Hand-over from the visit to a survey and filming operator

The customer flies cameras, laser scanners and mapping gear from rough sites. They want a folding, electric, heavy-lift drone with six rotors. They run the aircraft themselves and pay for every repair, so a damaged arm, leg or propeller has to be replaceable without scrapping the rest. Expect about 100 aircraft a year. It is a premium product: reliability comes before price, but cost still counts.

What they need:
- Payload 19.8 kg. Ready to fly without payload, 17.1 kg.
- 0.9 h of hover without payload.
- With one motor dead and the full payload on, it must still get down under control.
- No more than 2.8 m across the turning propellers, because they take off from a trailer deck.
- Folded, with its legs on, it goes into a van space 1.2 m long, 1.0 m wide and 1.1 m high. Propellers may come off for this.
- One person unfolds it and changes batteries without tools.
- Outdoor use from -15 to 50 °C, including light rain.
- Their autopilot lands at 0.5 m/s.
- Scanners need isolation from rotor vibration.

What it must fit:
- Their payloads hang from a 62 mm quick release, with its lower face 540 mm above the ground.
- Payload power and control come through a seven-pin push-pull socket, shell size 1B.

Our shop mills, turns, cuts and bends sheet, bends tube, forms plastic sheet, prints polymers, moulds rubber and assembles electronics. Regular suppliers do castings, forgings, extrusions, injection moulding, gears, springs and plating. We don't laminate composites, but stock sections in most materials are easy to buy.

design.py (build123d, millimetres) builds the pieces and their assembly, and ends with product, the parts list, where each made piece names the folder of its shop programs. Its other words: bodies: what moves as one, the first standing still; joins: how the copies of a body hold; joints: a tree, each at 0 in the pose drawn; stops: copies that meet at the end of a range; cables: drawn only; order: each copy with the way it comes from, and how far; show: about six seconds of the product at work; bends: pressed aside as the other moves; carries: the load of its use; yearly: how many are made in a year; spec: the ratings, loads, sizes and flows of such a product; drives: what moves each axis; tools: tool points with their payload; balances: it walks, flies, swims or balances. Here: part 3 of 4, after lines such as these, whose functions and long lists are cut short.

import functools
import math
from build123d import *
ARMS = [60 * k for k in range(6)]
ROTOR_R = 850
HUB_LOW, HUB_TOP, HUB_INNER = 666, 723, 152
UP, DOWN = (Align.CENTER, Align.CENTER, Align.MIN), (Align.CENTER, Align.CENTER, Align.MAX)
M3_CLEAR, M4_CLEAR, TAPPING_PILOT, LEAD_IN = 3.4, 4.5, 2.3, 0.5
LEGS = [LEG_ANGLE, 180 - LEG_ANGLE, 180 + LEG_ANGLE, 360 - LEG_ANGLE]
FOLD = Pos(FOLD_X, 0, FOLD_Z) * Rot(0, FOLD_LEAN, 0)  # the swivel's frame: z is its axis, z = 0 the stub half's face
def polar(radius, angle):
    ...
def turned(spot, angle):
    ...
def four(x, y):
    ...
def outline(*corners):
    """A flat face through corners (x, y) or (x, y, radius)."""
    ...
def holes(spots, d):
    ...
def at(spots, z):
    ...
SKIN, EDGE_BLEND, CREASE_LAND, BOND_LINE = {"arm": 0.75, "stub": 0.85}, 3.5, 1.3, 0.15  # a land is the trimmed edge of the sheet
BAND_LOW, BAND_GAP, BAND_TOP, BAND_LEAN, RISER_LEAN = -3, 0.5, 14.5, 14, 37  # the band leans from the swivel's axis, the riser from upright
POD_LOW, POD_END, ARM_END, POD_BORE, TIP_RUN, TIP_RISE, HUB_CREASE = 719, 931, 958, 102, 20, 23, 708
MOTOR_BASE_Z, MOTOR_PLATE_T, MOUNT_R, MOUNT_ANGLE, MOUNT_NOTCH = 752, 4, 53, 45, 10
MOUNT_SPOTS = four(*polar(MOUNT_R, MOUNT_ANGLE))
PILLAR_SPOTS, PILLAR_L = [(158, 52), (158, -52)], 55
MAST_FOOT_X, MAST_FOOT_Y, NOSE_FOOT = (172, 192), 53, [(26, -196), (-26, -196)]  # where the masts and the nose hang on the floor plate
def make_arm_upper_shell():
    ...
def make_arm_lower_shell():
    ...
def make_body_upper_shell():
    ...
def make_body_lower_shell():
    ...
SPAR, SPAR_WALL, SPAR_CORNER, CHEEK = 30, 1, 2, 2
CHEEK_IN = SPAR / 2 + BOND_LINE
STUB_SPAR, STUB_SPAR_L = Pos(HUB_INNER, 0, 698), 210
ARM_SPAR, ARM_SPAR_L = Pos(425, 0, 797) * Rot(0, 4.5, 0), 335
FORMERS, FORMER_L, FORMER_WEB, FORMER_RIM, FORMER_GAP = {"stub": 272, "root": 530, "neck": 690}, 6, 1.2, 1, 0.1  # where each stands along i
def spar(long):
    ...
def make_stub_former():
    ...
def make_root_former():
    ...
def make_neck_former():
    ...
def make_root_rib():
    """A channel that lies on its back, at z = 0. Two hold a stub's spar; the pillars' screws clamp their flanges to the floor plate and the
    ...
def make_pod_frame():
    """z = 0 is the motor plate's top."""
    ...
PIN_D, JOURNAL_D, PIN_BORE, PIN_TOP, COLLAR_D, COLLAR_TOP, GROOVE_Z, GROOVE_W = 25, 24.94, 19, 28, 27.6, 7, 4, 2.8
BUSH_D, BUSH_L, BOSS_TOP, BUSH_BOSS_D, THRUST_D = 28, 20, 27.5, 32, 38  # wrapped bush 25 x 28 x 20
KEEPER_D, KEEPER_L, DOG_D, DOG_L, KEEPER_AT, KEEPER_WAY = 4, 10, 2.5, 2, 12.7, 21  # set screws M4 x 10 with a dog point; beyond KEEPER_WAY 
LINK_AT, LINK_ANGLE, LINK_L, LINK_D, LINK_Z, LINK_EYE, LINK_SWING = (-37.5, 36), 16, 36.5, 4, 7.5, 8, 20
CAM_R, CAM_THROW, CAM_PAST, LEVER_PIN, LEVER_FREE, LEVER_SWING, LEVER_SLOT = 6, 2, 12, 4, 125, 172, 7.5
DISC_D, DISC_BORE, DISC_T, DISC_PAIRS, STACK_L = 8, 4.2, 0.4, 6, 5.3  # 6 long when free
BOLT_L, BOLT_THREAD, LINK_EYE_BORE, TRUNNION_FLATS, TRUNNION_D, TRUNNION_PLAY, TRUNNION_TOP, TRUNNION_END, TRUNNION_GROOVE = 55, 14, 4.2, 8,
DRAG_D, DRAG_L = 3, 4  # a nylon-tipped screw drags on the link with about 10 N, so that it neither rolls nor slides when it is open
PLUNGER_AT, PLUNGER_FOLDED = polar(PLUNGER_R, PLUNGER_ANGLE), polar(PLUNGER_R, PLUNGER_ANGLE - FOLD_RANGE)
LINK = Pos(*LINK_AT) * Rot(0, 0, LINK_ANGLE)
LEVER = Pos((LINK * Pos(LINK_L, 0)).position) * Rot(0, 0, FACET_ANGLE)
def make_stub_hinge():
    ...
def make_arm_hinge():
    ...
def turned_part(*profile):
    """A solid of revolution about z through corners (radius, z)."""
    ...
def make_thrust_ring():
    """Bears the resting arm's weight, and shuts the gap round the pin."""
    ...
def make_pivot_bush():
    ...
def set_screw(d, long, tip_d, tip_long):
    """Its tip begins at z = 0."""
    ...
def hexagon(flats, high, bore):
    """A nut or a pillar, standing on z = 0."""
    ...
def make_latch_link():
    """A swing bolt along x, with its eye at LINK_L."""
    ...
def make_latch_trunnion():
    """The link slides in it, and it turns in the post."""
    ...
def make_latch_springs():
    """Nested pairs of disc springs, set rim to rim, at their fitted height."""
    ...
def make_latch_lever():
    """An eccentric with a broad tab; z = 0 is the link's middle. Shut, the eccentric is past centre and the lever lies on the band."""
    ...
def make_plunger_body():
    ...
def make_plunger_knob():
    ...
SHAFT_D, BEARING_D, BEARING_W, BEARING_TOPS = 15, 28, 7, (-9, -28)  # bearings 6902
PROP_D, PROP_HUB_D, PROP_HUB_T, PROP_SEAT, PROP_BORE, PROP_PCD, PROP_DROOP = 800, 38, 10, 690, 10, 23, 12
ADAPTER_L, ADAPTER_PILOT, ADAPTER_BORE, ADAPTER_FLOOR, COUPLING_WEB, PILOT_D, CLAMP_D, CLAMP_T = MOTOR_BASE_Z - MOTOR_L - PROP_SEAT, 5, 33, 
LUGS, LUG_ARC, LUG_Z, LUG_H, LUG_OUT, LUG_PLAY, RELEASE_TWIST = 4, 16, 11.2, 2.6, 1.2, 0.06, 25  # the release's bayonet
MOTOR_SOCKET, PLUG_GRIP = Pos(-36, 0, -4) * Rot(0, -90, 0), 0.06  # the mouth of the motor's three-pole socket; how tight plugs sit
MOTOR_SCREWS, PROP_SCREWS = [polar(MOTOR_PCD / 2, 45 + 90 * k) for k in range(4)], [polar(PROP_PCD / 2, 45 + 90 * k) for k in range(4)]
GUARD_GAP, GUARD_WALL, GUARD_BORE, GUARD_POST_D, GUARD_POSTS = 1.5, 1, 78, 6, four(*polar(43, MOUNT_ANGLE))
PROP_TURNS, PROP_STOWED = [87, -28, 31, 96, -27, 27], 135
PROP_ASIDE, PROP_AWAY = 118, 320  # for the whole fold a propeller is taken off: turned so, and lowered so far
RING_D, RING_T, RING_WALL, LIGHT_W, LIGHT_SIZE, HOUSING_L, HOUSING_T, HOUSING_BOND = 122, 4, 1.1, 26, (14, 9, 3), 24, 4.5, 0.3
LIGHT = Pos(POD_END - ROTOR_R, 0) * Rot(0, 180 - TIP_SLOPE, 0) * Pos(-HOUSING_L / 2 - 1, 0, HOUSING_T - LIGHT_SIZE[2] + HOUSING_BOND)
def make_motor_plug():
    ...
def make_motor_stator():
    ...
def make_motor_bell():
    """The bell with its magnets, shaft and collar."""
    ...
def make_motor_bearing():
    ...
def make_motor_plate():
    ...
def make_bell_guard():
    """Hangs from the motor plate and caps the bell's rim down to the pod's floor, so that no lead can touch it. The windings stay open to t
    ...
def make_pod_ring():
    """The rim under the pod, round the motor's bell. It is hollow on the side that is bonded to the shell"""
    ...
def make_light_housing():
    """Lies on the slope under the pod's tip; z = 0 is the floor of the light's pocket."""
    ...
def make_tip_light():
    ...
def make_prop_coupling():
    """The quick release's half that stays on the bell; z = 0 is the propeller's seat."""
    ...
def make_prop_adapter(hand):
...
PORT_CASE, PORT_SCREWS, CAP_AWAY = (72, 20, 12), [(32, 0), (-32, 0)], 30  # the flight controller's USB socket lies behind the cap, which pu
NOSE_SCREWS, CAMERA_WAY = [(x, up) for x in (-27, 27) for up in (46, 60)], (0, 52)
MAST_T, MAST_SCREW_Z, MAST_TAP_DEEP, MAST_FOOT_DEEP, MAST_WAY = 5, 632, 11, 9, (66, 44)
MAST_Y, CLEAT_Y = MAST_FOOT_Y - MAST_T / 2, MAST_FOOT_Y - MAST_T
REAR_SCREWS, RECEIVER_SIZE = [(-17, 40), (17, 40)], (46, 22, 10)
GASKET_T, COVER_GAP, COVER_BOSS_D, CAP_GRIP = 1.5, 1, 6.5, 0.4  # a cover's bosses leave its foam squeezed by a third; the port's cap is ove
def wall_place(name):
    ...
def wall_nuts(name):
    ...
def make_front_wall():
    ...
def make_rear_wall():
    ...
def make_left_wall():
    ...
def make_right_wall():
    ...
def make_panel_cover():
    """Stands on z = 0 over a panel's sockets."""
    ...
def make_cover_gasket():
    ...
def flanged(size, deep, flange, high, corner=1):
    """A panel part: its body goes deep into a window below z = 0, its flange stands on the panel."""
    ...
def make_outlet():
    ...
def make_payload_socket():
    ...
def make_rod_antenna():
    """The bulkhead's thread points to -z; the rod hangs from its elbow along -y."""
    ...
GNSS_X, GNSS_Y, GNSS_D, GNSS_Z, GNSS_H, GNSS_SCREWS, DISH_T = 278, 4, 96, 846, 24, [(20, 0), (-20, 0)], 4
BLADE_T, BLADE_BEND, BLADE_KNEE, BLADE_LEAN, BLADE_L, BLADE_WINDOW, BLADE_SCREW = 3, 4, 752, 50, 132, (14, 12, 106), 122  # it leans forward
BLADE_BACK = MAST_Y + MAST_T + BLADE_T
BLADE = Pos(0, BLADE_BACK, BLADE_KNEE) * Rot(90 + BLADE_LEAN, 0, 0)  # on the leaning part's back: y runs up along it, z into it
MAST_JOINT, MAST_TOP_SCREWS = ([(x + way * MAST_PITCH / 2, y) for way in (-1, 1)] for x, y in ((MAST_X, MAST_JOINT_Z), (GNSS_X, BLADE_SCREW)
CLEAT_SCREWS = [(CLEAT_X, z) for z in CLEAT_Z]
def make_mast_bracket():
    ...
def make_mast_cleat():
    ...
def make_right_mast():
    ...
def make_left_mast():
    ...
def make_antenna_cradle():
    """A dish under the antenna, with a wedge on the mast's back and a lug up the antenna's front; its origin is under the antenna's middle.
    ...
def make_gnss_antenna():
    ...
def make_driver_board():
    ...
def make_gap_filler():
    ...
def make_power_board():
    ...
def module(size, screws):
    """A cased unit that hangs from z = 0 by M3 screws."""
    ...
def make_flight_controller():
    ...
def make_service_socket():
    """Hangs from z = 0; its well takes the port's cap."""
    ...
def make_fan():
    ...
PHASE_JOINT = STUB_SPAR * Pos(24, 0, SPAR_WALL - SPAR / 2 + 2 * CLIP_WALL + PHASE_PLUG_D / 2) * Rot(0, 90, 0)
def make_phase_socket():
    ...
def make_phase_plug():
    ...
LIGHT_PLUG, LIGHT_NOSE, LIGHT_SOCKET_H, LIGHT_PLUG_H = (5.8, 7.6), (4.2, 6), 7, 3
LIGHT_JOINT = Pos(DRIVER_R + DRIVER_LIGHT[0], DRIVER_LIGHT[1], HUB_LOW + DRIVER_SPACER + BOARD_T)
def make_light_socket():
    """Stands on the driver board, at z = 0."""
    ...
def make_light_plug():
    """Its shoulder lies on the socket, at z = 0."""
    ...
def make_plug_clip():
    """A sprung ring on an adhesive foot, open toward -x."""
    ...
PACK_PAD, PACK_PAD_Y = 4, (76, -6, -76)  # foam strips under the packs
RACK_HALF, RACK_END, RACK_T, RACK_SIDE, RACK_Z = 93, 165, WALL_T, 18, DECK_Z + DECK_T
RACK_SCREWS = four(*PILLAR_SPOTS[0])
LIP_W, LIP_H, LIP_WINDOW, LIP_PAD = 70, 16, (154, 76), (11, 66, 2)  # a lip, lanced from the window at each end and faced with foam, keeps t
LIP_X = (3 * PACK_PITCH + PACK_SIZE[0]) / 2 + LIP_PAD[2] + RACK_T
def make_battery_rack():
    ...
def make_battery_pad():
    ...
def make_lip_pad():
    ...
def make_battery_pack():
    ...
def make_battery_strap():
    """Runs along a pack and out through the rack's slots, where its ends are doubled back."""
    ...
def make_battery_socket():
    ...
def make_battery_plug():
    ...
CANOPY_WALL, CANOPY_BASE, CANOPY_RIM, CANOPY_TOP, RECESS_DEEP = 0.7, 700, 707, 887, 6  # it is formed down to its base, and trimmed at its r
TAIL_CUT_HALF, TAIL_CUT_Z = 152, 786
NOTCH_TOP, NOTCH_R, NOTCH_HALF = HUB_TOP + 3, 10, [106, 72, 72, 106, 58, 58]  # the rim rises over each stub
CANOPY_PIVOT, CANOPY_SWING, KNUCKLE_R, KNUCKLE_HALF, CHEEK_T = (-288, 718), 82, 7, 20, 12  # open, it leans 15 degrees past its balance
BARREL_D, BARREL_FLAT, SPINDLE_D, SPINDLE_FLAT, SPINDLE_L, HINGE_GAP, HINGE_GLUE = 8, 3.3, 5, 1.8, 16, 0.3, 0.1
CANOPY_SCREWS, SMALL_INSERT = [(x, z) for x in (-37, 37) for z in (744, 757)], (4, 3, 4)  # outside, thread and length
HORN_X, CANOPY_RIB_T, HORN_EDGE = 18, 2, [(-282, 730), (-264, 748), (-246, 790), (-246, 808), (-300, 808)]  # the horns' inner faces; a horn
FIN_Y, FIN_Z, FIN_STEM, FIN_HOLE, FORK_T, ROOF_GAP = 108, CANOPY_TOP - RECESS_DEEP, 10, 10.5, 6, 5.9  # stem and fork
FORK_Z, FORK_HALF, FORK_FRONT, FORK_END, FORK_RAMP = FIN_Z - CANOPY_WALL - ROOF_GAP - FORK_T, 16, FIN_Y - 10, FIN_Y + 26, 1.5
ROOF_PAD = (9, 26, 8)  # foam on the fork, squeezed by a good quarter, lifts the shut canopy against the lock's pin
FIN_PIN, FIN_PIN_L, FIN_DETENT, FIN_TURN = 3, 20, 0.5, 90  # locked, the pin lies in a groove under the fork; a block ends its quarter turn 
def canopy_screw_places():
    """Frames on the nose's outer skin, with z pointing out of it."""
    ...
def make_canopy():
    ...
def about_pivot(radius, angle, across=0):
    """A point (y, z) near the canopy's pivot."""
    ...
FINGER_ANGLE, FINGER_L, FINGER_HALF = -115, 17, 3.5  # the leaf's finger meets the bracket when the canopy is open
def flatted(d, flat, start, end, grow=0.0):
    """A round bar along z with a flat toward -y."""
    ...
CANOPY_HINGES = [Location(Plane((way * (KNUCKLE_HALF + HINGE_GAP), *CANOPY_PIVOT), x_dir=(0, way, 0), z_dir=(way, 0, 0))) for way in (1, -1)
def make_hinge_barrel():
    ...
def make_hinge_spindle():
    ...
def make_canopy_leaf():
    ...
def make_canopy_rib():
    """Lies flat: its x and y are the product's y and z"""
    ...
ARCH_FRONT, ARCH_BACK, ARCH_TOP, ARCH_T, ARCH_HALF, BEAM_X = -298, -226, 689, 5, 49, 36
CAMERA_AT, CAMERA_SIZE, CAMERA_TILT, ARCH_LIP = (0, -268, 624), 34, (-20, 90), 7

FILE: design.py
CAMERA_PLATE, CAMERA_BACK, CAMERA_PLATE_Z = (66, 2, 22), -257, 662  # the gimbal's back plate is screwed to the beams' ends
CAMERA_SCREWS = [(x, CAMERA_PLATE_Z + z) for x, z in four(28.5, 6)]
NOSE_FLANGE, EAR_GAP = (29, 4), 6


def make_nose_bracket():
    low, open_finger = ARCH_TOP - 22, FINGER_ANGLE + CANOPY_SWING
    with BuildPart() as bracket:
        with BuildSketch(Plane.XZ.offset(-ARCH_BACK)):
            right = [(ARCH_HALF, low), (ARCH_HALF, low + 9, 4), (27, ARCH_TOP, 6)], [(25, ARCH_TOP - ARCH_T, 3), (BEAM_X - 2, low + 10, 3), (BEAM_X - 2, low)]
            add(outline(*right[0], *[(-c[0], *c[1:]) for c in right[0][::-1]], *[(-c[0], *c[1:]) for c in right[1][::-1]], *right[1]))
        extrude(amount=ARCH_BACK - ARCH_FRONT)
        with BuildSketch(Plane.XZ.offset(-ARCH_FRONT - 2)):  # a lower lip stands out ahead of it
            right = [(BEAM_X - 2, low), (BEAM_X + 5, low), (BEAM_X + 5, low + 8, 3), (24, ARCH_TOP - ARCH_T + 1, 5)], [(22, ARCH_TOP - ARCH_T - 2, 3), (BEAM_X - 2, low + 7, 2)]
            add(outline(*right[0], *[(-c[0], *c[1:]) for c in right[0][::-1] + right[1][::-1]], *right[1]))
        extrude(amount=ARCH_LIP + 2)
        with BuildSketch(Plane.XY.offset(low)):  # the arch's legs are hollow from below
            with Locations(*[(way * (ARCH_HALF + BEAM_X + 2) / 2, (ARCH_FRONT + ARCH_BACK) / 2) for way in (1, -1)]):
                RectangleRounded(ARCH_HALF - BEAM_X - 5, ARCH_BACK - ARCH_FRONT - 4, 2)
        extrude(amount=7.5, mode=Mode.SUBTRACT)
        with BuildSketch(Plane.YZ.offset(BEAM_X), Plane.YZ.offset(-BEAM_X)):
            add(outline((-BOX_Y, 635), (-BOX_Y, FLOOR_Z), (-220, FLOOR_Z), (ARCH_BACK - 2, low + 5), (CAMERA_BACK, low + 5), (CAMERA_BACK, low - 6), (-200, 635)))
        extrude(amount=2, both=True)
        with Locations(*[(way * (BEAM_X - 4.5), CAMERA_BACK, CAMERA_PLATE_Z) for way in (1, -1)]):
            Box(13, 8, CAMERA_PLATE[2] - 2, align=(Align.CENTER, Align.MIN, Align.CENTER))
        with Locations((0, -BOX_Y, 635)):
            Box(2 * BEAM_X, 3, FLOOR_Z - 635, align=(Align.CENTER, Align.MAX, Align.MIN))
        with Locations(*[wall_place("front") * Pos(*spot) for spot in NOSE_SCREWS]):
            Cylinder(4, 9, align=DOWN)
        with Locations((0, -BOX_Y, FLOOR_Z)):
            Box(2 * BEAM_X, *NOSE_FLANGE, align=(Align.CENTER, Align.MAX, Align.MAX))
        with Locations(*[(x, y, FLOOR_Z) for x, y in NOSE_FOOT]):
            Cylinder(M3_CLEAR / 2, NOSE_FLANGE[1], align=DOWN, mode=Mode.SUBTRACT)
        with BuildSketch(Plane.YZ.offset(KNUCKLE_HALF + HINGE_GAP), Plane.YZ.offset(-KNUCKLE_HALF - HINGE_GAP - CHEEK_T)):
            with Locations(CANOPY_PIVOT):
                Circle(KNUCKLE_R)
            add(outline(about_pivot(KNUCKLE_R, 45), about_pivot(KNUCKLE_R, 225), (-277, 702), (-270, ARCH_TOP - 5), (-252, ARCH_TOP - 5)))
        extrude(amount=CHEEK_T)
        with BuildSketch(Plane.YZ.offset(EAR_GAP), Plane.YZ.offset(-KNUCKLE_HALF - HINGE_GAP - 2)):  # the stops for the leaf's finger
            add(outline(*[about_pivot(along, open_finger, FINGER_HALF + across) for along, across in ((FINGER_L + 7, 6), (KNUCKLE_R + 0.5, 6), (KNUCKLE_R + 0.5, 0), (FINGER_L + 1.5, 0))], (-270, ARCH_TOP - 3), (-250, ARCH_TOP - 3)))
        extrude(amount=KNUCKLE_HALF + HINGE_GAP + 2 - EAR_GAP)
        with Locations(*CANOPY_HINGES):
            add(flatted(BARREL_D, BARREL_FLAT, 0, CHEEK_T, HINGE_GLUE), mode=Mode.SUBTRACT)
        with Locations(*[Pos(x, CAMERA_BACK, z) * Rot(90, 0, 0) for x, z in CAMERA_SCREWS]):
            Cylinder(TAPPING_PILOT / 2, 8, align=DOWN, mode=Mode.SUBTRACT)
        for spots, d in ((NOSE_SCREWS, TAPPING_PILOT), ([CAMERA_WAY], GROMMET_D + 1)):
            with Locations(*[wall_place("front") * Pos(*spot) for spot in spots]):
                Cylinder(d / 2, 9, align=DOWN, mode=Mode.SUBTRACT)
    return bracket.part


def make_camera_yoke():
    """The gimbal's fixed part; its origin lies on the tilt axis."""
    half, top, back = CAMERA_SIZE / 2 + 0.5, ARCH_TOP - ARCH_T - CAMERA_AT[2] - 1, CAMERA_BACK - CAMERA_AT[1]
    with BuildPart() as yoke:
        with Locations((0, -8, top)):
            Box(24, 34, 8, align=DOWN)
            Cylinder(9, top - 30, align=DOWN)
        with Locations((0, -2, 32)):
            Box(2 * half + 16, 22, 5, align=DOWN)
        with Locations((half + 4, 0, 0), (-half - 4, 0, 0)):
            Box(8, 14, 30, align=UP)
        with Locations(*[Pos(way * half, 0, 0) * Rot(0, way * 90, 0) for way in (1, -1)]):  # a can with its cap on each side
            add(turned_part((0, 0), (13, 0), (13, 8), (12.3, 8), (12.3, 9), (13, 9), (13, 14, 1.5), (0, 14)))
        with Locations(Rot(0, 90, 0)):
            Cylinder(3.03, 2 * half + 12, mode=Mode.SUBTRACT)
        with BuildSketch(Plane.XZ.offset(-back)):
            with Locations((0, CAMERA_PLATE_Z - CAMERA_AT[2])):
                RectangleRounded(*CAMERA_PLATE[::2], 3)
            add(holes([(x, z - CAMERA_AT[2]) for x, z in CAMERA_SCREWS], M3_CLEAR), mode=Mode.SUBTRACT)
            add(holes([(0, CAMERA_PLATE_Z - CAMERA_AT[2] + 3)], GROMMET_HOLE), mode=Mode.SUBTRACT)
        extrude(amount=CAMERA_PLATE[1])
    return yoke.part


def make_camera_head():
    with BuildPart() as head:
        Box(CAMERA_SIZE, CAMERA_SIZE, CAMERA_SIZE + 2)
        fillet(head.edges(), 6)
        with BuildSketch(Plane.XZ.offset(CAMERA_SIZE / 2 - 5)):  # the bezel
            RectangleRounded(CAMERA_SIZE - 1, CAMERA_SIZE - 1, 9)
        extrude(amount=10, taper=6)
        with Locations(Rot(90, 0, 0)):
            add(turned_part((0, 19), (8, 19), (11, 22), (0, 22)), mode=Mode.SUBTRACT)
            add(turned_part((0, 18), (6.5, 18), (6.5, 20.5), (5, 20.5), (0, 21.5)))
        with Locations(Rot(0, 90, 0)):
            Cylinder(3, CAMERA_SIZE + 12)
    return head.part


# The tail cover shuts the canopy's rear, holds the main switch's button, and carries the fork of the fin lock
TAIL_ROWS = [(NOTCH_TOP - 1, 212, 178), (762, 214, 180), (TAIL_CUT_Z - 1, 224, 187)]  # its apron: z, y in the middle, y at the sides
BULGE_ROWS, BULGE_CORNER, BULGE_SIDE = [(716, 236), (754, 240), (771, 240), (TAIL_CUT_Z - 1, 226)], (88, 7), 44  # the bulge on it: z and y in the middle; a corner's x, how far it and the ends lie further forward
BULGE_EDGE = [(43, 718, 3), (66, 735, 8), (128, 740, 10), (TAIL_CUT_HALF - 1, 757, 6), (118, TAIL_CUT_Z + 1, 0)]  # the bulge, seen from behind
TAIL_WALL, TAIL_FOOT, TAIL_SCREWS, BUTTON_AT, BUTTON_D, BUTTON_SEAT = 1.4, 5, [turned(PILLAR_SPOTS[0], 60), turned(PILLAR_SPOTS[1], 120)], (241, 742), 19, 6  # wall and foot
BUTTON = Pos(0, *BUTTON_AT) * Rot(-90, 0, 0)


def tail_body(wall):
    """The apron and its bulge as one solid; with a wall, the room inside them."""
    half, front, (x, back) = TAIL_CUT_HALF - 2, 165 - wall, BULGE_CORNER
    apron = [Wire([Edge.make_spline([(-half, side - wall, z), (0, middle - wall, z), (half, side - wall, z)]), *Wire.make_polygon([(half, side - wall, z), (half, front, z), (-half, front, z), (-half, side - wall, z)], close=False).edges()])
             for z, middle, side in TAIL_ROWS]
    with BuildPart() as body:
        for z, middle in BULGE_ROWS:
            with BuildSketch(Plane.XY.offset(z)):
                right = [(TAIL_CUT_HALF, front), (TAIL_CUT_HALF, middle - wall - BULGE_SIDE), (x, middle - wall - back, 40)]
                add(outline(*right, (0, middle - wall + 1, 400), *[(-c[0], *c[1:]) for c in right[::-1]]))
        loft(ruled=True)
        with BuildSketch(Plane.XZ):
            add(outline(*BULGE_EDGE, (0, TAIL_CUT_Z + 9), *[(-c[0], *c[1:]) for c in BULGE_EDGE[::-1]]))
            if wall:
                offset(amount=-wall)
        extrude(amount=-300, mode=Mode.INTERSECT)
        with Locations((0, 0, TAIL_ROWS[0][0])):
            Box(400, 2 * (TAIL_ROWS[0][1] + 8 + wall), 20, align=DOWN, mode=Mode.SUBTRACT)
        add(Solid.make_loft(apron, ruled=True))
    return body.part


def make_tail_cover():
    foot, back = RACK_Z, BULGE_ROWS[0][1] - 0.5
    with BuildPart() as cover:
        add(tail_body(0))
        add(tail_body(TAIL_WALL), mode=Mode.SUBTRACT)
        with Locations((0, 156, foot)):
            Box(94, back - 156, TAIL_FOOT, align=(Align.CENTER, Align.MIN, Align.MIN))
        with Locations((0, 156, foot + TAIL_WALL)):  # room for the button's nut
            Box(2 * FORK_HALF, back - 156, TAIL_FOOT, align=(Align.CENTER, Align.MIN, Align.MIN), mode=Mode.SUBTRACT)
        with BuildSketch(Plane.YZ.offset(FORK_HALF), Plane.YZ.offset(-FORK_HALF)):  # two ribs
            add(outline((158, foot), (back, foot), (back + 2.8, 754), (back + 2.8, 768), (178, 790), (160, FORK_Z - 8, 10), (FORK_END, FORK_Z + FORK_T), (FORK_FRONT, FORK_Z + FORK_T), (FORK_FRONT, FORK_Z), (142, FORK_Z - 26, 10)))
            add(outline((168, foot + 10, 3), (back - 8, foot + 10, 3), (back - 8, 761, 3), (166, 783, 3)), mode=Mode.SUBTRACT)
        extrude(amount=1.5, both=True)
        with Locations((0, FORK_FRONT, FORK_Z)):
            Box(2 * FORK_HALF, FORK_END - FORK_FRONT, FORK_T, align=(Align.CENTER, Align.MIN, Align.MIN))
        with BuildSketch(Plane.XZ.offset(-FORK_FRONT)):  # the slot, whose ramps draw the turning pin down
            right = [(FIN_STEM / 2 + 0.5 + FORK_RAMP, FORK_Z), (FIN_STEM / 2 + 0.5, FORK_Z + FORK_RAMP), (FIN_STEM / 2 + 0.5, FORK_Z + FORK_T)]
            add(outline(*right, *[(-x, z) for x, z in right[::-1]]))
        extrude(amount=-28, mode=Mode.SUBTRACT)
        with BuildSketch(Plane.XY.offset(FORK_Z + FORK_RAMP)):
            with Locations((-FIN_PIN / 2 - 0.05, FIN_Y + FIN_PIN / 2 + 0.05)):
                Rectangle(FIN_PIN_L / 2, FIN_PIN_L / 2, align=(Align.MAX, Align.MIN))
            with Locations((0, FIN_Y)):
                Circle(FIN_STEM / 2 + 1.2, mode=Mode.SUBTRACT)
        extrude(amount=-FORK_RAMP - FIN_PIN - 1)
        with Locations(Pos(0, FIN_Y, FORK_Z + FIN_DETENT - FIN_PIN / 2 - 0.02) * Rot(0, 90, 0)):
            Cylinder(FIN_PIN / 2 + 0.04, FIN_PIN_L + 2, mode=Mode.SUBTRACT)
        with Locations(BUTTON):
            Cylinder(BUTTON_D / 2 + 3.5, BUTTON_SEAT, align=DOWN)
            Cylinder(BUTTON_D / 2 + 0.1, 3 * BUTTON_SEAT, mode=Mode.SUBTRACT)
        with Locations(*[(x, y, foot) for x, y in TAIL_SCREWS]):
            Cylinder(M4_CLEAR / 2, TAIL_FOOT, align=UP, mode=Mode.SUBTRACT)
    return cover.part


def make_roof_pad():
    with BuildPart() as pad:
        Box(*ROOF_PAD, align=UP)
    return pad.part


def make_main_button():
    r = BUTTON_D / 2
    return turned_part((0, -28), (r - 2, -28), (r - 2, -14), (r, -14), (r, 0), (r + 2.5, 0), (r + 1.5, 2), (r - 2, 2), (r - 2, 1.2), (0, 1.2))


FIN_LEVELS = [(0.2, -44, 62, 16), (10, -24, 63, 15), (20, 8, 62, 10), (29, 36, 57, 5)]  # height, front, rear, half width
CLIP_GROOVE, CLIP_T, WAVE_T, FIN_WALL, POWDER_HOLE = 8, 1, 0.8, 1.5, (40, 6)
SEAL_D, SEAL_T, SEAL_SEAT = 20, 2, 1.4  # a foam ring under the fin, squeezed by a good quarter, keeps rain out of the stem's hole
FIN_BUTTON = (12, 11, 5, 19)  # y, z, diameter and reach of the stud on its right side
FIN_PIN_Z, CLIP_Z = FORK_Z + FIN_DETENT - FIN_PIN / 2 - FIN_Z - 0.02, -CANOPY_WALL - WAVE_T - CLIP_T


def fin_body(levels):
    with BuildPart() as body:
        for z, front, rear, half in levels:
            with BuildSketch(Plane.XY.offset(z)):
                with Locations((0, (front + rear) / 2)):
                    Ellipse(half, (rear - front) / 2)
        loft()
    return body.part


def make_fin():
    """The lock's handle with its stem; z = 0 is the canopy's roof. It is hollow, and the powder leaves through its sole."""
    sole, top = FIN_LEVELS[0][0] + SEAL_SEAT + FIN_WALL, FIN_LEVELS[-1][0] - 2 * FIN_WALL
    with BuildPart() as fin:
        add(fin_body(FIN_LEVELS))
        with Locations(Pos(0, *FIN_BUTTON[:2]) * Rot(0, 90, 0)):
            Cylinder(FIN_BUTTON[2] / 2, FIN_BUTTON[3], align=UP)
        add(fin_body([(min(max(z, sole), top), front + 8 * FIN_WALL, rear - 2 * FIN_WALL, half - FIN_WALL - 0.3) for z, front, rear, half in FIN_LEVELS]), mode=Mode.SUBTRACT)
        Cylinder(SEAL_D / 2 + 2, SEAL_SEAT + FIN_WALL, align=UP)
        Cylinder(SEAL_D / 2 + 0.3, SEAL_SEAT, align=UP, mode=Mode.SUBTRACT)
        with Locations((0, 0, FIN_LEVELS[1][0] + 3)):
            Cylinder(FIN_STEM / 2, FIN_LEVELS[1][0] + 7 - FIN_PIN_Z, align=DOWN)
        with Locations((0, POWDER_HOLE[0]), (0, -POWDER_HOLE[0] / 2)):
            Cylinder(POWDER_HOLE[1] / 2, sole + 1, align=UP, mode=Mode.SUBTRACT)
        with BuildSketch(Plane.XY.offset(CLIP_Z)):
            Circle(FIN_STEM)
            Circle(CLIP_GROOVE / 2, mode=Mode.SUBTRACT)
        extrude(amount=CLIP_T + 0.05, mode=Mode.SUBTRACT)
        with Locations(Pos(0, 0, FIN_PIN_Z) * Rot(0, 90, 0)):
            Cylinder(FIN_PIN / 2, FIN_STEM + 2, mode=Mode.SUBTRACT)
    return fin.part


def make_fin_seal():
    with BuildPart() as seal:
        Cylinder(SEAL_D / 2, SEAL_T, align=UP)
        Hole(FIN_HOLE / 2)
    return seal.part


# ---------------------------------------------------------------- standard parts
def washer(outer, bore, high):
    return turned_part((bore / 2, 0), (outer / 2, 0), (outer / 2, high), (bore / 2, high))


def threaded_insert(outer, d, long):
    return turned_part((d / 2, 0), (outer / 2, 0), (outer / 2, -long), (d / 2, -long))


def dowel(d, long):
    return turned_part((0, 0), (d / 2 - 0.3, 0), (d / 2, 0.5), (d / 2, long - 0.5), (d / 2 - 0.3, long), (0, long))


def spring_pin(d, long):
    """For a hole of diameter d. Free, it is a tenth larger; it is drawn nearly closed."""
    with BuildPart() as pin:
        add(dowel(d + 0.04, long))
        Hole(0.3 * d)
        Box(0.12 * d, d, long, align=(Align.CENTER, Align.MIN, Align.MIN), mode=Mode.SUBTRACT)
    return pin.part


def e_clip(groove, outside, thick):
    with BuildPart() as clip:
        with BuildSketch():
            Circle(outside / 2)
            Circle(groove / 2, mode=Mode.SUBTRACT)
            Rectangle(outside, 0.82 * groove, align=(Align.MIN, Align.CENTER), mode=Mode.SUBTRACT)
        extrude(amount=thick)
    return clip.part


def make_wave_washer():
    """Three waves, at their working height."""
    sheet, wave = 0.2, (WAVE_T - 0.2) / 2
    rims = [Edge.make_spline([(*polar(radius, a), wave + wave * math.cos(math.radians(3 * a))) for a in range(0, 360, 10)], periodic=True) for radius in (5.1, 8)]
    with BuildPart() as washer:
        extrude(Face.make_surface_from_curves(*rims), amount=sheet, dir=(0, 0, 1))
    return washer.part


def make_grommet():
    """The sheet lies from z = 0 to 1, between the flange and the tapered lip."""
    neck, rim = GROMMET_HOLE / 2, GROMMET_D / 2
    return turned_part((3.5, -2, 0.4), (neck - 0.3, -2), (neck + 0.6, -0.5), (neck + 0.6, 0), (neck, 0), (neck, WALL_T), (rim, WALL_T), (rim, WALL_T + 2, 0.8), (3.5, WALL_T + 2, 0.4))


# A clamp in the arm's spar and the phase plug's clip in the stub's take the pull and the twist off the leads' joints
CLAMP_LIFT, CABLE_CLAMP = 7, ARM_SPAR * Pos(16, 0, SPAR_WALL - SPAR / 2)


def make_cable_clamp():
    with BuildPart() as clamp:
        Box(18, 24, 1.2, align=UP)
        Box(8, 18, CLAMP_LIFT + 3.2, align=UP)
        with Locations((0, 0, CLAMP_LIFT)):
            Box(8, 15, 4, mode=Mode.SUBTRACT)
        with Locations((0, 0, 1.2)):
            Box(8, 15, CLAMP_LIFT - 4.4, align=UP, mode=Mode.SUBTRACT)
    return clamp.part

def screw(d, long, head, key, dome):
    """Its head (diameter, height) stands on z = 0, and its shank points to -z."""
    r, high = head[0] / 2, head[1]
    crown = [(r, 0.15 * high), (0.82 * r, 0.6 * high), (0.45 * r, high)] if dome else [(r, 0.9 * high), (0.9 * r, high)]
    with BuildPart() as part:
        add(turned_part((0, -long), (0.39 * d, -long), (d / 2, 0.12 * d - long), (d / 2, 0), (r, 0), *crown, (0, high)))
        with BuildSketch(Plane.XY.offset(high)):
            RegularPolygon(key / 2, 6, major_radius=False)
        extrude(amount=-0.55 * high, mode=Mode.SUBTRACT)
    return part.part


def button_screw(d, long):
    return screw(d, long, (1.9 * d, 0.55 * d), {3: 2, 4: 2.5}[d], True)


def cap_screw(d, long):
    return screw(d, long, (1.5 * d + 1, d), d - 1, False)


def tapping_screw(long):
    with BuildPart() as part:
        add(turned_part((0, -long), (0.3, -long), (1.45, 2.3 - long), (1.45, 0), (2.75, 0), (2.75, 1.4), (1.8, 2.4), (0, 2.4)))
        with Locations((0, 0, 2.4)), PolarLocations(0, 2, angular_range=180):
            Box(3, 0.7, 2.4, mode=Mode.SUBTRACT)
    return part.part


def lock_nut(d, flats, steel, high):
    with BuildPart() as nut:
        add(hexagon(flats, steel, d))
        add(turned_part((d / 2, steel), (0.47 * flats, steel), (0.4 * flats, high), (d / 2, high)))
    return nut.part


def thumb_screw(long):
    return turned_part((0, -long), (1.5, -long), (1.5, 0), (3, 0), (3, 4), (6, 4), (6, 8, 0.8), (0, 8))


def make_clinch_nut():
    return turned_part((1.5, -0.9), (2.1, -0.9), (2.1, 0), (3.15, 0), (3.15, 1.5), (1.5, 1.5))


# ---------------------------------------------------------------- where the copies stand
AROUND = [Rot(0, 0, a) for a in ARMS]
SWIVELS = [turn * FOLD for turn in AROUND]
ROOT_RIBS = [Pos(HUB_INNER, way * CHEEK_IN, (HUB_LOW + HUB_TOP) / 2) * Rot(-90 * way, 0, 0) for way in (1, -1)]
MOTORS = [turn * Pos(ROTOR_R, 0, MOTOR_BASE_Z) for turn in AROUND]
ROTORS = [place * Rot(0, 0, blades - a) for place, blades, a in zip(MOTORS, PROP_TURNS, ARMS)]
PROPS = [place * Pos(0, 0, PROP_SEAT - MOTOR_BASE_Z) for place in ROTORS]
LIGHTS = [turn * Pos(ROTOR_R, 0, POD_LOW) * LIGHT for turn in AROUND]
CORNERS = [Rot(0, 0, a) for a in LEGS]
LEG_KNOBS = [turn * LEG_PIN * Rot(flip, 0, 0) * Pos(0, 0, SOCKET_BOSS) for turn, flip in zip(CORNERS, (180, 0, 180, 0))]  # on the flank that looks to the side
PANELS = [wall_place(name) * Pos(way * PANEL_Y, PANEL_UP) * Rot(180, 0, 0) for name, way in (("right", -1), ("left", 1))]
AERIALS = [Pos(x, BOX_Y, BOX_LOW + AERIAL_UP) * Rot(0, 0, 180) * Rot(90, 0, 0) for x in (-AERIAL_X, AERIAL_X)]
CRADLES = [Pos(way * GNSS_X, GNSS_Y, GNSS_Z) for way in (1, -1)]
GROMMETS = [wall_place("right") * Pos(-MAST_WAY[0], MAST_WAY[1]), wall_place("left") * Pos(MAST_WAY), wall_place("front") * Pos(CAMERA_WAY), Pos(*DECK_WAY, DECK_Z + (DECK_T - WALL_T) / 2)]
FIN = Pos(0, FIN_Y, FIN_Z)
STACKS = [place * LINK * Pos(-TRUNNION_FLATS / 2, 0, LINK_Z) * Rot(0, -90, 0) for place in SWIVELS]
KEEPERS = [place * Pos(way * KEEPER_AT, 0, GROOVE_Z) * Rot(0, 90 * way, 0) for place in SWIVELS for way in (1, -1)]
QUARTERS = [Rot(0, 0, 0), Pos(0, 0, BRACKET_T) * Rot(0, 180, 0), Rot(0, 0, 180), Pos(0, 0, BRACKET_T) * Rot(180, 0, 0)]  # two of the brackets are turned over
WALL_POSTS = four(WALL_POST_X, WALL_POST_Y)
SERVICE_PORT = wall_place("front") * Pos(0, PORT_UP)
REAR, FRONT = (1, 2), (4, 5)  # the rear arms are white above, the front arms orange below
FLIP = Rot(180, 0, 0)


def mast_place(way, y, thick):
    """Stands a flat mast piece up on the right (1) or left (-1) side, from y on."""
    return Pos(0, y + thick * (way > 0)) * Rot(0, 0, 0 if way > 0 else 180) * Rot(90, 0, 0)


def pillars_but(others):
    return [spot for spot in PILLARS if min(math.dist(spot, other) for other in others) > 1]


if __name__ == "__main__":
    arm_upper, arm_lower, root_rib, pod_frame = make_arm_upper_shell(), make_arm_lower_shell(), make_root_rib(), make_pod_frame()
    stub_spar, arm_spar, stub_former, root_former, neck_former = spar(STUB_SPAR_L), spar(ARM_SPAR_L), make_stub_former(), make_root_former(), make_neck_former()
    stub_hinge, arm_hinge, thrust_ring, pivot_bush, keeper = make_stub_hinge(), make_arm_hinge(), make_thrust_ring(), make_pivot_bush(), set_screw(KEEPER_D, KEEPER_L, DOG_D, DOG_L)
    link, lever, lever_pin, plunger_body, plunger_knob = make_latch_link(), make_latch_lever(), spring_pin(LEVER_PIN, BAND_TOP - BAND_GAP), make_plunger_body(), make_plunger_knob()
    trunnion, drag_screw, trunnion_clip, latch_springs, nut4 = make_latch_trunnion(), set_screw(DRAG_D, DRAG_L, 1.5, 0.5), e_clip(TRUNNION_GROOVE[0], 11, 0.7), make_latch_springs(), lock_nut(4, 7, 3.2, 5)
    guard, floor_rib, canopy_rib, mast_cleat, canopy_insert = make_bell_guard(), make_floor_rib(), make_canopy_rib(), make_mast_cleat(), threaded_insert(*SMALL_INSERT)
    stator, bell, bearing, motor_plate = make_motor_stator(), make_motor_bell(), make_motor_bearing(), make_motor_plate()
    pod_ring, light_housing, tip_light, clamp = make_pod_ring(), make_light_housing(), make_tip_light(), make_prop_clamp()
    left_adapter, right_adapter, left_prop, right_prop = make_prop_adapter(1), make_prop_adapter(-1), propeller(1), propeller(-1)
    leg_knob, isolator_bracket, yoke, wall_post = make_leg_knob(), make_isolator_bracket(), make_isolator_yoke(), make_wall_post()
    phase_socket, phase_plug, plug_clip, barrel, spindle = make_phase_socket(), make_phase_plug(), make_plug_clip(), make_hinge_barrel(), make_hinge_spindle()
    leg, foot, leg_socket, pillar, post, spacer = make_leg(), make_foot(), make_leg_socket(), hexagon(7, PILLAR_L, 4), hexagon(7, POST_L, 4), washer(SPACER_D, BOARD_HOLE, POWER_SPACER)
    isolator, driver, filler, panel_cover, gasket, outlet, aerial = make_isolator(), make_driver_board(), make_gap_filler(), make_panel_cover(), make_cover_gasket(), make_outlet(), make_rod_antenna()
    mast_bracket, cradle, gnss = make_mast_bracket(), make_antenna_cradle(), make_gnss_antenna()
    pack, pack_pad, lip_pad, strap, battery_socket, battery_plug = make_battery_pack(), make_battery_pad(), make_lip_pad(), make_battery_strap(), make_battery_socket(), make_battery_plug()
    m3x6, m3x10, m4x8, m4x12, tapping, cover_screw, clinch_nut = button_screw(3, 6), button_screw(3, 10), button_screw(4, 8), button_screw(4, 12), tapping_screw(9.5), thumb_screw(8), make_clinch_nut()
    cap4x10, cap4x20, sma_nut = cap_screw(4, 10), cap_screw(4, 20), hexagon(8, 2, SMA_D)
    motor_plug, coupling, fuse, roof_pad = make_motor_plug(), make_prop_coupling(), module(FUSE_SIZE, FUSE_SCREWS), make_roof_pad()
    payload_rope, light_socket, light_plug = make_payload_rope(), make_light_socket(), make_light_plug()
    m4x10, m4x16, m4x25, driver_spacer = button_screw(4, 10), button_screw(4, 16), button_screw(4, 25), washer(SPACER_D, BOARD_HOLE, DRIVER_SPACER)
    m3x8, m3x12, long_tapping, grommet, cable_clamp = button_screw(3, 8), button_screw(3, 12), tapping_screw(13), make_grommet(), make_cable_clamp()

    assembly = Compound(children=[
        Pos(0, 0, FLOOR_Z) * make_floor_plate(),  # Floor plate-1
        *[place * FLIP * clinch_nut for place in at(FLOOR_NUTS, FLOOR_Z)],  # Floor nut
        *[place * clinch_nut for place in at(UPPER_NUTS, HUB_LOW)],  # Upper floor nut
        Pos() * make_body_upper_shell(),  # Body upper shell-1
        Pos() * make_body_lower_shell(),  # Body lower shell-1
        *[turn * place * root_rib for turn in AROUND for place in ROOT_RIBS],  # Root rib
        *[turn * STUB_SPAR * stub_spar for turn in AROUND],  # Stub spar
        *[turn * stub_former for turn in AROUND],  # Stub former
        *[turn * ARM_SPAR * arm_spar for turn in AROUND],  # Arm spar
        *[turn * root_former for turn in AROUND],  # Root former
        *[turn * neck_former for turn in AROUND],  # Neck former
        *[turn * arm_upper for k, turn in enumerate(AROUND) if k not in REAR],  # Arm upper shell
        *[AROUND[k] * arm_upper for k in REAR],  # Rear arm upper shell
        *[turn * arm_lower for k, turn in enumerate(AROUND) if k not in FRONT],  # Arm lower shell
        *[AROUND[k] * arm_lower for k in FRONT],  # Front arm lower shell
        *[turn * CABLE_CLAMP * cable_clamp for turn in AROUND],  # Cable clamp
        *[turn * PHASE_JOINT * Pos(0, 0, 3) * plug_clip for turn in AROUND],  # Plug clip
        *[turn * PHASE_JOINT * phase_plug for turn in AROUND],  # Phase plug
        *[turn * PHASE_JOINT * phase_socket for turn in AROUND],  # Phase socket
        *[turn * LIGHT_JOINT * light_socket for turn in AROUND],  # Light socket
        *[turn * LIGHT_JOINT * Pos(0, 0, LIGHT_SOCKET_H) * light_plug for turn in AROUND],  # Light plug
        *[place * pillar for place in at(PILLARS, (HUB_LOW + HUB_TOP - PILLAR_L) / 2)],  # Pillar
        *[Pos(0, 0, FLOOR_Z) * Rot(0, 0, angle) * floor_rib for angle in (0, 180)],  # Floor rib
        *[place * FLIP * m4x12 for place in at(pillars_but(RIB_SCREWS), FLOOR_Z) + at(RIB_SCREWS, FLOOR_Z - WALL_T)],  # Floor screw, thread lock
        *[place * stub_hinge for place in SWIVELS],  # Stub hinge half
        *[place * arm_hinge for place in SWIVELS],  # Arm hinge half
        *[place * thrust_ring for place in SWIVELS],  # Thrust ring
        *[place * Pos(0, 0, BOSS_TOP - BUSH_L) * pivot_bush for place in SWIVELS],  # Pivot bush
        *[place * keeper for place in KEEPERS],  # Keeper screw
        *[place * LINK * trunnion for place in SWIVELS],  # Latch trunnion
        *[place * LINK * Pos(0, 0, BAND_LOW - 0.1 - TRUNNION_GROOVE[1]) * trunnion_clip for place in SWIVELS],  # Trunnion clip
        *[place * LINK * Pos(0, 0, LINK_Z) * link for place in SWIVELS],  # Latch link
        *[place * LINK * Pos(0, 0, LINK_Z + LINK_D / 2 - 0.01) * drag_screw for place in SWIVELS],  # Drag screw
        *[place * latch_springs for place in STACKS],  # Latch springs
        *[place * Pos(0, 0, STACK_L) * nut4 for place in STACKS],  # Latch nut
        *[place * LEVER * Pos(0, 0, LINK_Z) * lever for place in SWIVELS],  # Latch lever
        *[place * LEVER * Pos(0, 0, BAND_GAP) * lever_pin for place in SWIVELS],  # Lever pin
        *[place * Pos(*PLUNGER_AT, BAND_TOP) * plunger_body for place in SWIVELS],  # Plunger body
        *[place * Pos(*PLUNGER_AT, BAND_TOP) * plunger_knob for place in SWIVELS],  # Plunger knob
        *[place * Pos(0, 0, MOTOR_PLATE_T) * pod_frame for place in MOTORS],  # Pod frame
        *[place * motor_plate for place in MOTORS],  # Motor plate
        *[place * spot * FLIP * cap4x10 for place in MOTORS for spot in at(MOUNT_SPOTS, 0)],  # Motor plate screw, thread lock
        *[place * spot * m4x10 for place in MOTORS for spot in at(MOTOR_SCREWS, MOTOR_PLATE_T)],  # Motor screw, thread lock
        *[place * guard for place in MOTORS],  # Bell guard
        *[place * spot * long_tapping for place in MOTORS for spot in at(GUARD_POSTS, MOTOR_PLATE_T)],  # Guard screw
        *[place * stator for place in MOTORS],  # Motor stator
        *[place * MOTOR_SOCKET * motor_plug for place in MOTORS],  # Motor plug
        *[place * Pos(0, 0, top) * bearing for place in MOTORS for top in BEARING_TOPS],  # Motor bearing
        *[place * bell for place in ROTORS],  # Motor bell
        *[place * coupling for place in PROPS[0::2]],  # Propeller coupling CCW
        *[place * coupling for place in PROPS[1::2]],  # Propeller coupling CW
        *[place * spot * FLIP * cap4x10 for place in PROPS for spot in at(PROP_SCREWS, ADAPTER_L - COUPLING_WEB)],  # Coupling screw, thread lock
        *[place * left_adapter for place in PROPS[0::2]],  # Propeller adapter CCW
        *[place * right_adapter for place in PROPS[1::2]],  # Propeller adapter CW
        *[place * Pos(0, 0, -PROP_HUB_T / 2) * left_prop for place in PROPS[0::2]],  # Propeller CCW
        *[place * Pos(0, 0, -PROP_HUB_T / 2) * right_prop for place in PROPS[1::2]],  # Propeller CW
        *[place * Pos(0, 0, -PROP_HUB_T - CLAMP_T) * clamp for place in PROPS],  # Propeller clamp plate
        *[place * spot * FLIP * cap4x20 for place in PROPS for spot in at(PROP_SCREWS, -PROP_HUB_T - CLAMP_T)],  # Propeller screw, thread lock
        *[turn * Pos(ROTOR_R, 0, POD_LOW - RING_T - BOND_LINE) * pod_ring for turn in AROUND],  # Pod ring
        *[place * light_housing for place in LIGHTS],  # Light housing
        *[place * tip_light for place in LIGHTS],  # Tip light
        *[turn * Pos(DRIVER_R, 0, HUB_LOW) * filler for turn in AROUND],  # Gap filler
        *[place * driver_spacer for place in at(DRIVER_SCREWS, HUB_LOW)],  # Driver spacer
        *[turn * Pos(DRIVER_R, 0, HUB_LOW + DRIVER_SPACER) * driver for turn in AROUND],  # Motor driver board
        *[place * m3x8 for place in at(DRIVER_SCREWS, HUB_LOW + DRIVER_SPACER + BOARD_T)],  # Driver screw, thread lock
        *[place * spacer for place in at(POWER_SCREWS, HUB_LOW)],  # Board spacer
        Pos(0, 0, HUB_LOW + POWER_SPACER) * make_power_board(),  # Power board-1
        *[place * m3x12 for place in at(POWER_SCREWS, HUB_LOW + POWER_SPACER + POWER_T)],  # Power board screw, thread lock
        Pos(0, 0, FLOOR_Z) * make_flight_controller(),  # Flight controller-1
        Pos(0, RADIO_Y, FLOOR_Z) * module(RADIO_SIZE, RADIO_SCREWS),  # Radio-1
        *[place * m3x6 for place in at(RADIO_HOLES, HUB_LOW)],  # Radio screw, thread lock
        *[place * FLIP * m3x6 for place in at(CONTROLLER_SCREWS, FLOOR_Z - EAR_T)],  # Controller screw, thread lock
        Pos(0, 0, HUB_TOP) * make_top_hoop(),  # Top hoop-1
        Pos(0, 0, DECK_Z) * make_deck_plate(),  # Deck plate-1
        Pos(0, 0, DECK_Z - LINER_T) * make_deck_liner(),  # Deck liner-1
        *[place * m4x12 for place in at(pillars_but(RACK_SCREWS + TAIL_SCREWS), RACK_Z)],  # Deck screw, thread lock
        Pos(*FAN_AT, RACK_Z) * make_fan(),  # Fan-1
        *[place * m4x25 for place in at(FAN_SCREWS, RACK_Z + FAN_T)],  # Fan screw
        *[place * FLIP * nut4 for place in at(FAN_SCREWS, DECK_Z)],  # Fan nut
        Pos(0, SWITCH_Y, DECK_Z) * module(SWITCH_SIZE, SWITCH_SCREWS),  # Main switch-1
        *[place * fuse for place in at(FUSE_SPOTS, DECK_Z)],  # Main fuse
        *[place * m3x6 for place in at(SWITCH_HOLES, RACK_Z)],  # Switch screw, thread lock
        *[place * m3x6 for place in at(FUSE_HOLES, RACK_Z)],  # Fuse screw, thread lock
        *[place * battery_socket for place in at(PLUG_SPOTS, RACK_Z)],  # Battery socket
        *[place * battery_plug for place in at(PLUG_SPOTS, RACK_Z + 6)],  # Battery plug
        Pos(0, 0, RACK_Z) * make_battery_rack(),  # Battery rack-1
        *[place * m4x12 for place in at(RACK_SCREWS, RACK_Z + RACK_T)],  # Rack screw, thread lock
        *[Pos(0, y, RACK_Z + RACK_T) * pack_pad for y in PACK_PAD_Y],  # Battery pad
        *[Pos(way * (LIP_X - RACK_T), 0, RACK_Z + LIP_H - LIP_PAD[0] / 2) * Rot(0, -way * 90, 0) * lip_pad for way in (1, -1)],  # Lip pad
        *[place * pack for place in at(PACK_SPOTS, RACK_Z + RACK_T + PACK_PAD)],  # Battery pack
        *[place * strap for place in at(PACK_SPOTS, RACK_Z)],  # Battery strap
        Pos() * make_tail_cover(),  # Tail cover-1
        *[place * m4x16 for place in at(TAIL_SCREWS, RACK_Z + TAIL_FOOT)],  # Tail screw, thread lock
        *[Pos(way * (FORK_HALF + 2 - ROOF_PAD[0] / 2), FORK_FRONT + ROOF_PAD[1] / 2, FORK_Z + FORK_T) * roof_pad for way in (1, -1)],  # Roof pad
        BUTTON * make_main_button(),  # Main button-1
        BUTTON * Pos(0, 0, -BUTTON_SEAT - 3) * hexagon(22, 3, BUTTON_D),  # Button nut-1
        Pos() * make_canopy(),  # Canopy-1
        *[Location(Plane.YZ.offset(x)) * canopy_rib for x in (HORN_X - CANOPY_RIB_T - BOND_LINE, BOND_LINE - HORN_X)],  # Canopy rib
        Pos() * make_canopy_leaf(),  # Canopy leaf-1
        *[place * Pos(0, 0, -CANOPY_WALL - 0.1) * canopy_insert for place in canopy_screw_places()],  # Leaf insert
        *[place * m3x6 for place in canopy_screw_places()],  # Canopy screw, nylon patch
        *[place * barrel for place in CANOPY_HINGES],  # Hinge barrel
        *[place * spindle for place in CANOPY_HINGES],  # Hinge spindle
        FIN * make_fin(),  # Fin-1
        FIN * Pos(0, 0, SEAL_SEAT - SEAL_T) * make_fin_seal(),  # Fin seal-1

        FIN * Pos(0, 0, -CANOPY_WALL - WAVE_T) * make_wave_washer(),  # Fin washer-1
        FIN * Pos(0, 0, CLIP_Z) * e_clip(CLIP_GROOVE, 16, CLIP_T),  # Fin clip-1
        FIN * Pos(-FIN_PIN_L / 2, 0, FIN_PIN_Z) * Rot(0, 90, 0) * spring_pin(FIN_PIN, FIN_PIN_L),  # Fin pin-1
        Pos() * make_nose_bracket(),  # Nose bracket-1
        *[wall_place("front") * place * tapping for place in at(NOSE_SCREWS, WALL_T)],  # Nose screw
        *[place * FLIP * m3x8 for place in at(NOSE_FOOT, FLOOR_Z - NOSE_FLANGE[1])],  # Nose flange screw, thread lock
        Pos(CAMERA_AT) * make_camera_yoke(),  # Camera yoke-1
        Pos(CAMERA_AT) * make_camera_head(),  # Camera head-1
        *[Pos(x, CAMERA_BACK - CAMERA_PLATE[1], z) * Rot(90, 0, 0) * tapping for x, z in CAMERA_SCREWS],  # Camera screw
        *[turn * leg_socket for turn in CORNERS],  # Leg socket
        *[place * m4x8 for place in at(SOCKET_SCREWS, HUB_LOW)],  # Socket screw, thread lock
        *[turn * leg for turn in CORNERS],  # Leg
        *[turn * LEG_END * foot for turn in CORNERS],  # Foot
        *[place * leg_knob for place in LEG_KNOBS],  # Leg knob
        wall_place("front") * make_front_wall(),  # Front wall-1
        wall_place("rear") * make_rear_wall(),  # Rear wall-1
        wall_place("left") * make_left_wall(),  # Left wall-1
        wall_place("right") * make_right_wall(),  # Right wall-1
        *[turn * Pos(SOCKET_FACE + WALL_T, way * WING_SCREW_T, z) * Rot(0, 90, 0) * m3x6 for turn in CORNERS for way in (1, -1) for z in WING_SCREW_Z],  # Wall screw, thread lock
        *[Pos(x, y, BOX_LOW) * Rot(0, 0, 180 * (x < 0)) * wall_post for x, y in WALL_POSTS],  # Wall post
        *[Pos(x, math.copysign(BOX_Y, y), BOX_LOW + up) * Rot(math.copysign(90, -y), 0, 0) * tapping for x, y in WALL_POSTS for up in WALL_POST_UP],  # Wall post screw
        *[place * FLIP * tapping for place in at(four(WALL_FOOT_X, WALL_POST_Y), BOX_LOW - BELLY_T)],  # Belly edge screw
        SERVICE_PORT * Pos(0, 0, WALL_T) * FLIP * make_service_socket(),  # Service socket-1
        *[SERVICE_PORT * place * FLIP * m3x6 for place in at(PORT_SCREWS, 0)],  # Service socket screw, nylon patch
        SERVICE_PORT * FLIP * flanged([side + CAP_GRIP for side in PORT_SIZE], 4, 4, 3, 3),  # Service port cap-1
        *[wall_place(name) * place * clinch_nut for name in ("right", "left") for place in at(wall_nuts(name), WALL_T)],  # Clinch nut
        *[place * grommet for place in GROMMETS],  # Grommet
        PANELS[0] * make_payload_socket(),  # Payload socket-1
        PANELS[0] * Pos(0, 0, -WALL_T - 2.5) * hexagon(14, 2.5, PAYLOAD_SOCKET_D),  # Payload socket nut-1
        *[PANELS[1] * Pos(k * OUTLET_PITCH, 0) * outlet for k in (-1, 0, 1)],  # Power outlet
        *[place * gasket for place in PANELS],  # Cover gasket
        *[place * Pos(0, 0, COVER_GAP) * panel_cover for place in PANELS],  # Panel cover
        *[place * Pos(way * COVER_SCREW, 0, COVER_GAP + 3) * cover_screw for place in PANELS for way in (1, -1)],  # Thumb screw
        *[place * aerial for place in AERIALS],  # Rod antenna
        *[place * Pos(0, 0, -WALL_T - 2) * sma_nut for place in AERIALS],  # Antenna nut
        wall_place("rear") * Pos(0, REAR_SCREWS[0][1], WALL_T) * FLIP * module(RECEIVER_SIZE, [(x, 0) for x, _ in REAR_SCREWS]),  # Receiver-1
        *[wall_place("rear") * place * FLIP * m3x6 for place in at(REAR_SCREWS, 0)],  # Receiver screw, thread lock
        *[mast_place(way, MAST_Y, MAST_T) * mast_bracket for way in (1, -1)],  # Mast bracket
        *[place * m3x8 for place in at(MAST_FEET, HUB_LOW)],  # Mast foot screw, thread lock
        *[mast_place(way, MAST_Y - MAST_T, MAST_T) * mast_cleat for way in (1, -1)],  # Mast cleat
        *[Pos(way * x, MAST_Y + MAST_T, z) * Rot(-90, 0, 0) * m3x10 for way in (1, -1) for x, z in CLEAT_SCREWS],  # Cleat screw, thread lock
        *[Pos(way * (BOX_X - WALL_T), CLEAT_Y, MAST_SCREW_Z) * Rot(0, -90 * way, 0) * m3x10 for way in (1, -1)],  # Bracket screw, thread lock
        Pos() * make_right_mast(),  # Right mast-1
        Pos() * make_left_mast(),  # Left mast-1
        *[Pos(way * x, BLADE_BACK, z) * Rot(-90, 0, 0) * m3x8 for way in (1, -1) for x, z in MAST_JOINT],  # Mast screw, thread lock
        *[place * cradle for place in CRADLES],  # Antenna cradle
        *[BLADE * Pos(way * x, along, BLADE_T) * long_tapping for way in (1, -1) for x, along in MAST_TOP_SCREWS],  # Cradle screw
        *[place * gnss for place in CRADLES],  # Satellite antenna
        *[place * spot * FLIP * m3x10 for place in CRADLES for spot in at(GNSS_SCREWS, -DISH_T)],  # Antenna screw, nylon patch
        Pos(0, 0, BOX_LOW - BELLY_T) * make_belly_plate(),  # Belly plate-1
        Pos(0, 0, BOX_LOW) * make_belly_blister(),  # Belly blister-1
        *[place * FLIP * m4x12 for place in at(SOCKET_SCREWS, BOX_LOW - BELLY_T)],  # Belly screw, thread lock
        *[Pos(0, 0, BOX_LOW) * turn * isolator_bracket for turn in QUARTERS],  # Isolator bracket
        *[Pos(0, 0, SOCKET_LOW) * place * isolator for place in ISOLATORS],  # Isolator
        *[place * FLIP * m4x8 for place in at(ISOLATOR_SPOTS, BOX_LOW - BELLY_T)],  # Isolator screw, thread lock
        *[Pos(0, 0, DAMPER_Z) * place * yoke for place in POSTS],  # Isolator yoke
        *[place * m4x8 for place in at(ISOLATOR_SPOTS, DAMPER_Z + YOKE_SIZE[1])],  # Yoke screw, thread lock
        *[place * m4x12 for place in at(four(*POST_SPOT), DAMPER_Z + YOKE_SIZE[1])],  # Post screw, thread lock
        *[place * post for place in at(four(*POST_SPOT), DAMPER_Z - POST_L)],  # Payload post
        Pos(0, 0, PAYLOAD_Z) * make_payload_plate(),  # Payload plate-1
        *[place * FLIP * m4x12 for place in at(four(*POST_SPOT), PAYLOAD_Z)],  # Payload plate screw, thread lock
        Pos(0, 0, PAYLOAD_Z) * make_payload_release(),  # Payload release-1
        *[place * m4x12 for place in at(RELEASE_SCREWS, PAYLOAD_Z + PAYLOAD_T)],  # Release screw, thread lock
        *[place * payload_rope for place in at(ROPE_SPOTS, PAYLOAD_Z)],  # Payload rope
        *[place * nut4 for place in at(ROPE_SPOTS, PAYLOAD_Z + PAYLOAD_T)],  # Rope nut
    ])


# ---------------------------------------------------------------- the product
SIX = range(6)
STOWED, ASIDE = ([((angle + ARMS[k] - PROP_TURNS[k]) * (-1) ** k - twist) % 180 for k in SIX] for angle, twist in ((PROP_STOWED, 0), (PROP_ASIDE, RELEASE_TWIST)))


def each(piece, count, first=0):
    return [f"{piece}-{first + n + 1}" for n in range(count)]


def of(k, *pieces):
    """The copies of these pieces on arm k; a piece may be (name, copies on each arm)."""
    return [name for piece in pieces for name in (each(piece[0], piece[1], k * piece[1]) if isinstance(piece, tuple) else each(piece, 1, k))]


def all_six(joint, value):
    return {f"{joint} {k + 1}": value for k in SIX}


def shell_of(k, half):
    painted, word = (REAR, "Rear") if half == "upper" else (FRONT, "Front")
    if k in painted:
        return f"{word} arm {half} shell-{painted.index(k) + 1}"
    return f"Arm {half} shell-{[j for j in SIX if j not in painted].index(k) + 1}"


def hand_of(k, piece):
    return f"{piece} {'CW' if k % 2 else 'CCW'}-{k // 2 + 1}"


def spot(place, *xyz):
    return [round(v, 3) for v in (place * Pos(*xyz)).position]


def way_of(place, *xyz):
    return [round(v, 5) for v in (place * Pos(*xyz)).position - place.position]


def made(folder, material, finish):
    return {"folder": folder, "material": material, "finish": finish}


def thread(d, pitch, start, end, male=False):
    return {"male": male, "d": d, "pitch": pitch, "from": list(start), "to": list(end)}


def taps(d, spots, start, end):
    return [thread(d, {3: 0.5, 4: 0.7}[d], (x, y, start), (x, y, end)) for x, y in spots]


def unit(name, material, finish, grams, threads=()):
    return {"bought": name, "material": material, "finish": finish, "grams": grams, **({"threads": list(threads)} if threads else {})}


def steel(name):
    return {"bought": name, "material": "stainless steel 304", "finish": "blackened steel"}


CARBON, WHITE, ORANGE, ANODISED, PRINTED = "#1d1d1f paint", "#ecece8 paint", "#f0401c paint", "black anodised", "#1a1a1b plastic"
SKIN_SHEET, ALU, HARD_ALU, SHEET_ALU = "PC-ABS", "aluminium 6061-T6", "aluminium 7075-T6", "aluminium 5052-H32"
MOTOR = "brushless outrunner motor 8813, 120 KV, 52 V 40 A 2000 W, sensorless, on two bearings 6902"
PLUNGER = "index plunger M6x0.75 with a rest position, pin 4, travel 4"
RELEASES = {hand: f"self-locking bayonet propeller quick release 38 mm with a sprung catch, 4 x M4 on 23, {word}" for hand, word in (("CCW", "anticlockwise"), ("CW", "clockwise"))}
TORQUE_HINGE = "embedded torque hinge 8 x 12, shaft 5, 1.3 N m"
CAMERA = "pilot camera 12 V 4 W on a tilt gimbal, with servo motor and encoder"

PIECES = {
    "Body upper shell": made("body_upper_shell", SKIN_SHEET, CARBON), "Body lower shell": made("body_lower_shell", SKIN_SHEET, CARBON),
    "Root rib": made("root_rib", SHEET_ALU, ANODISED), "Pod frame": made("pod_frame", HARD_ALU, ANODISED),
    **{f"{name.capitalize()} former": made(f"{name}_former", "PA12", PRINTED) for name in FORMERS},
    **{f"{name} spar": unit(f"roll-wrapped carbon-fibre square tube 30 x 30 x 1, {long} long", "carbon fibre", CARBON, round(0.18 * long)) for name, long in (("Stub", STUB_SPAR_L), ("Arm", ARM_SPAR_L))},
    "Arm upper shell": made("arm_upper_shell", SKIN_SHEET, CARBON), "Rear arm upper shell": made("arm_upper_shell", SKIN_SHEET, WHITE),
    "Arm lower shell": made("arm_lower_shell", SKIN_SHEET, CARBON), "Front arm lower shell": made("arm_lower_shell", SKIN_SHEET, ORANGE),
    "Stub hinge half": made("stub_hinge", HARD_ALU, ANODISED),
    "Arm hinge half": made("arm_hinge", HARD_ALU, ANODISED),
    "Thrust ring": made("thrust_ring", "acetal (POM)", "black plastic"),
    "Latch trunnion": made("latch_trunnion", HARD_ALU, ANODISED),
    "Latch lever": made("latch_lever", HARD_ALU, "red anodised"),
    "Motor plate": made("motor_plate", HARD_ALU, ANODISED),
    "Pod ring": made("pod_ring", "PA12", PRINTED), "Bell guard": made("bell_guard", "PA12", PRINTED),
    "Light housing": made("light_housing", "PA12", PRINTED),
    "Propeller clamp plate": made("prop_clamp", ALU, ANODISED),
    "Leg": made("leg", ALU, CARBON),
    "Foot": made("foot", "rubber EPDM", "black rubber"),
    "Leg socket": made("leg_socket", HARD_ALU, ANODISED),
    "Floor plate": made("floor_plate", ALU, ANODISED), "Floor rib": made("floor_rib", SHEET_ALU, ANODISED),
    "Top hoop": made("top_hoop", HARD_ALU, ANODISED),
    "Deck plate": made("deck_plate", HARD_ALU, ANODISED), "Deck liner": made("deck_liner", "PC", "black plastic"),
    "Belly plate": made("belly_plate", HARD_ALU, ANODISED), "Belly blister": made("belly_blister", "ASA", "black plastic"),
    "Isolator bracket": made("isolator_bracket", HARD_ALU, ANODISED), "Isolator yoke": made("isolator_yoke", HARD_ALU, ANODISED),
    "Wall post": made("wall_post", "PA12", PRINTED),
    "Payload plate": made("payload_plate", HARD_ALU, ANODISED),
    "Front wall": made("front_wall", SHEET_ALU, ANODISED), "Rear wall": made("rear_wall", SHEET_ALU, ANODISED),
    "Left wall": made("left_wall", SHEET_ALU, ANODISED), "Right wall": made("right_wall", SHEET_ALU, ANODISED),
    "Panel cover": made("panel_cover", "PA12", PRINTED),
    "Cover gasket": made("cover_gasket", "foam", "black rubber"),
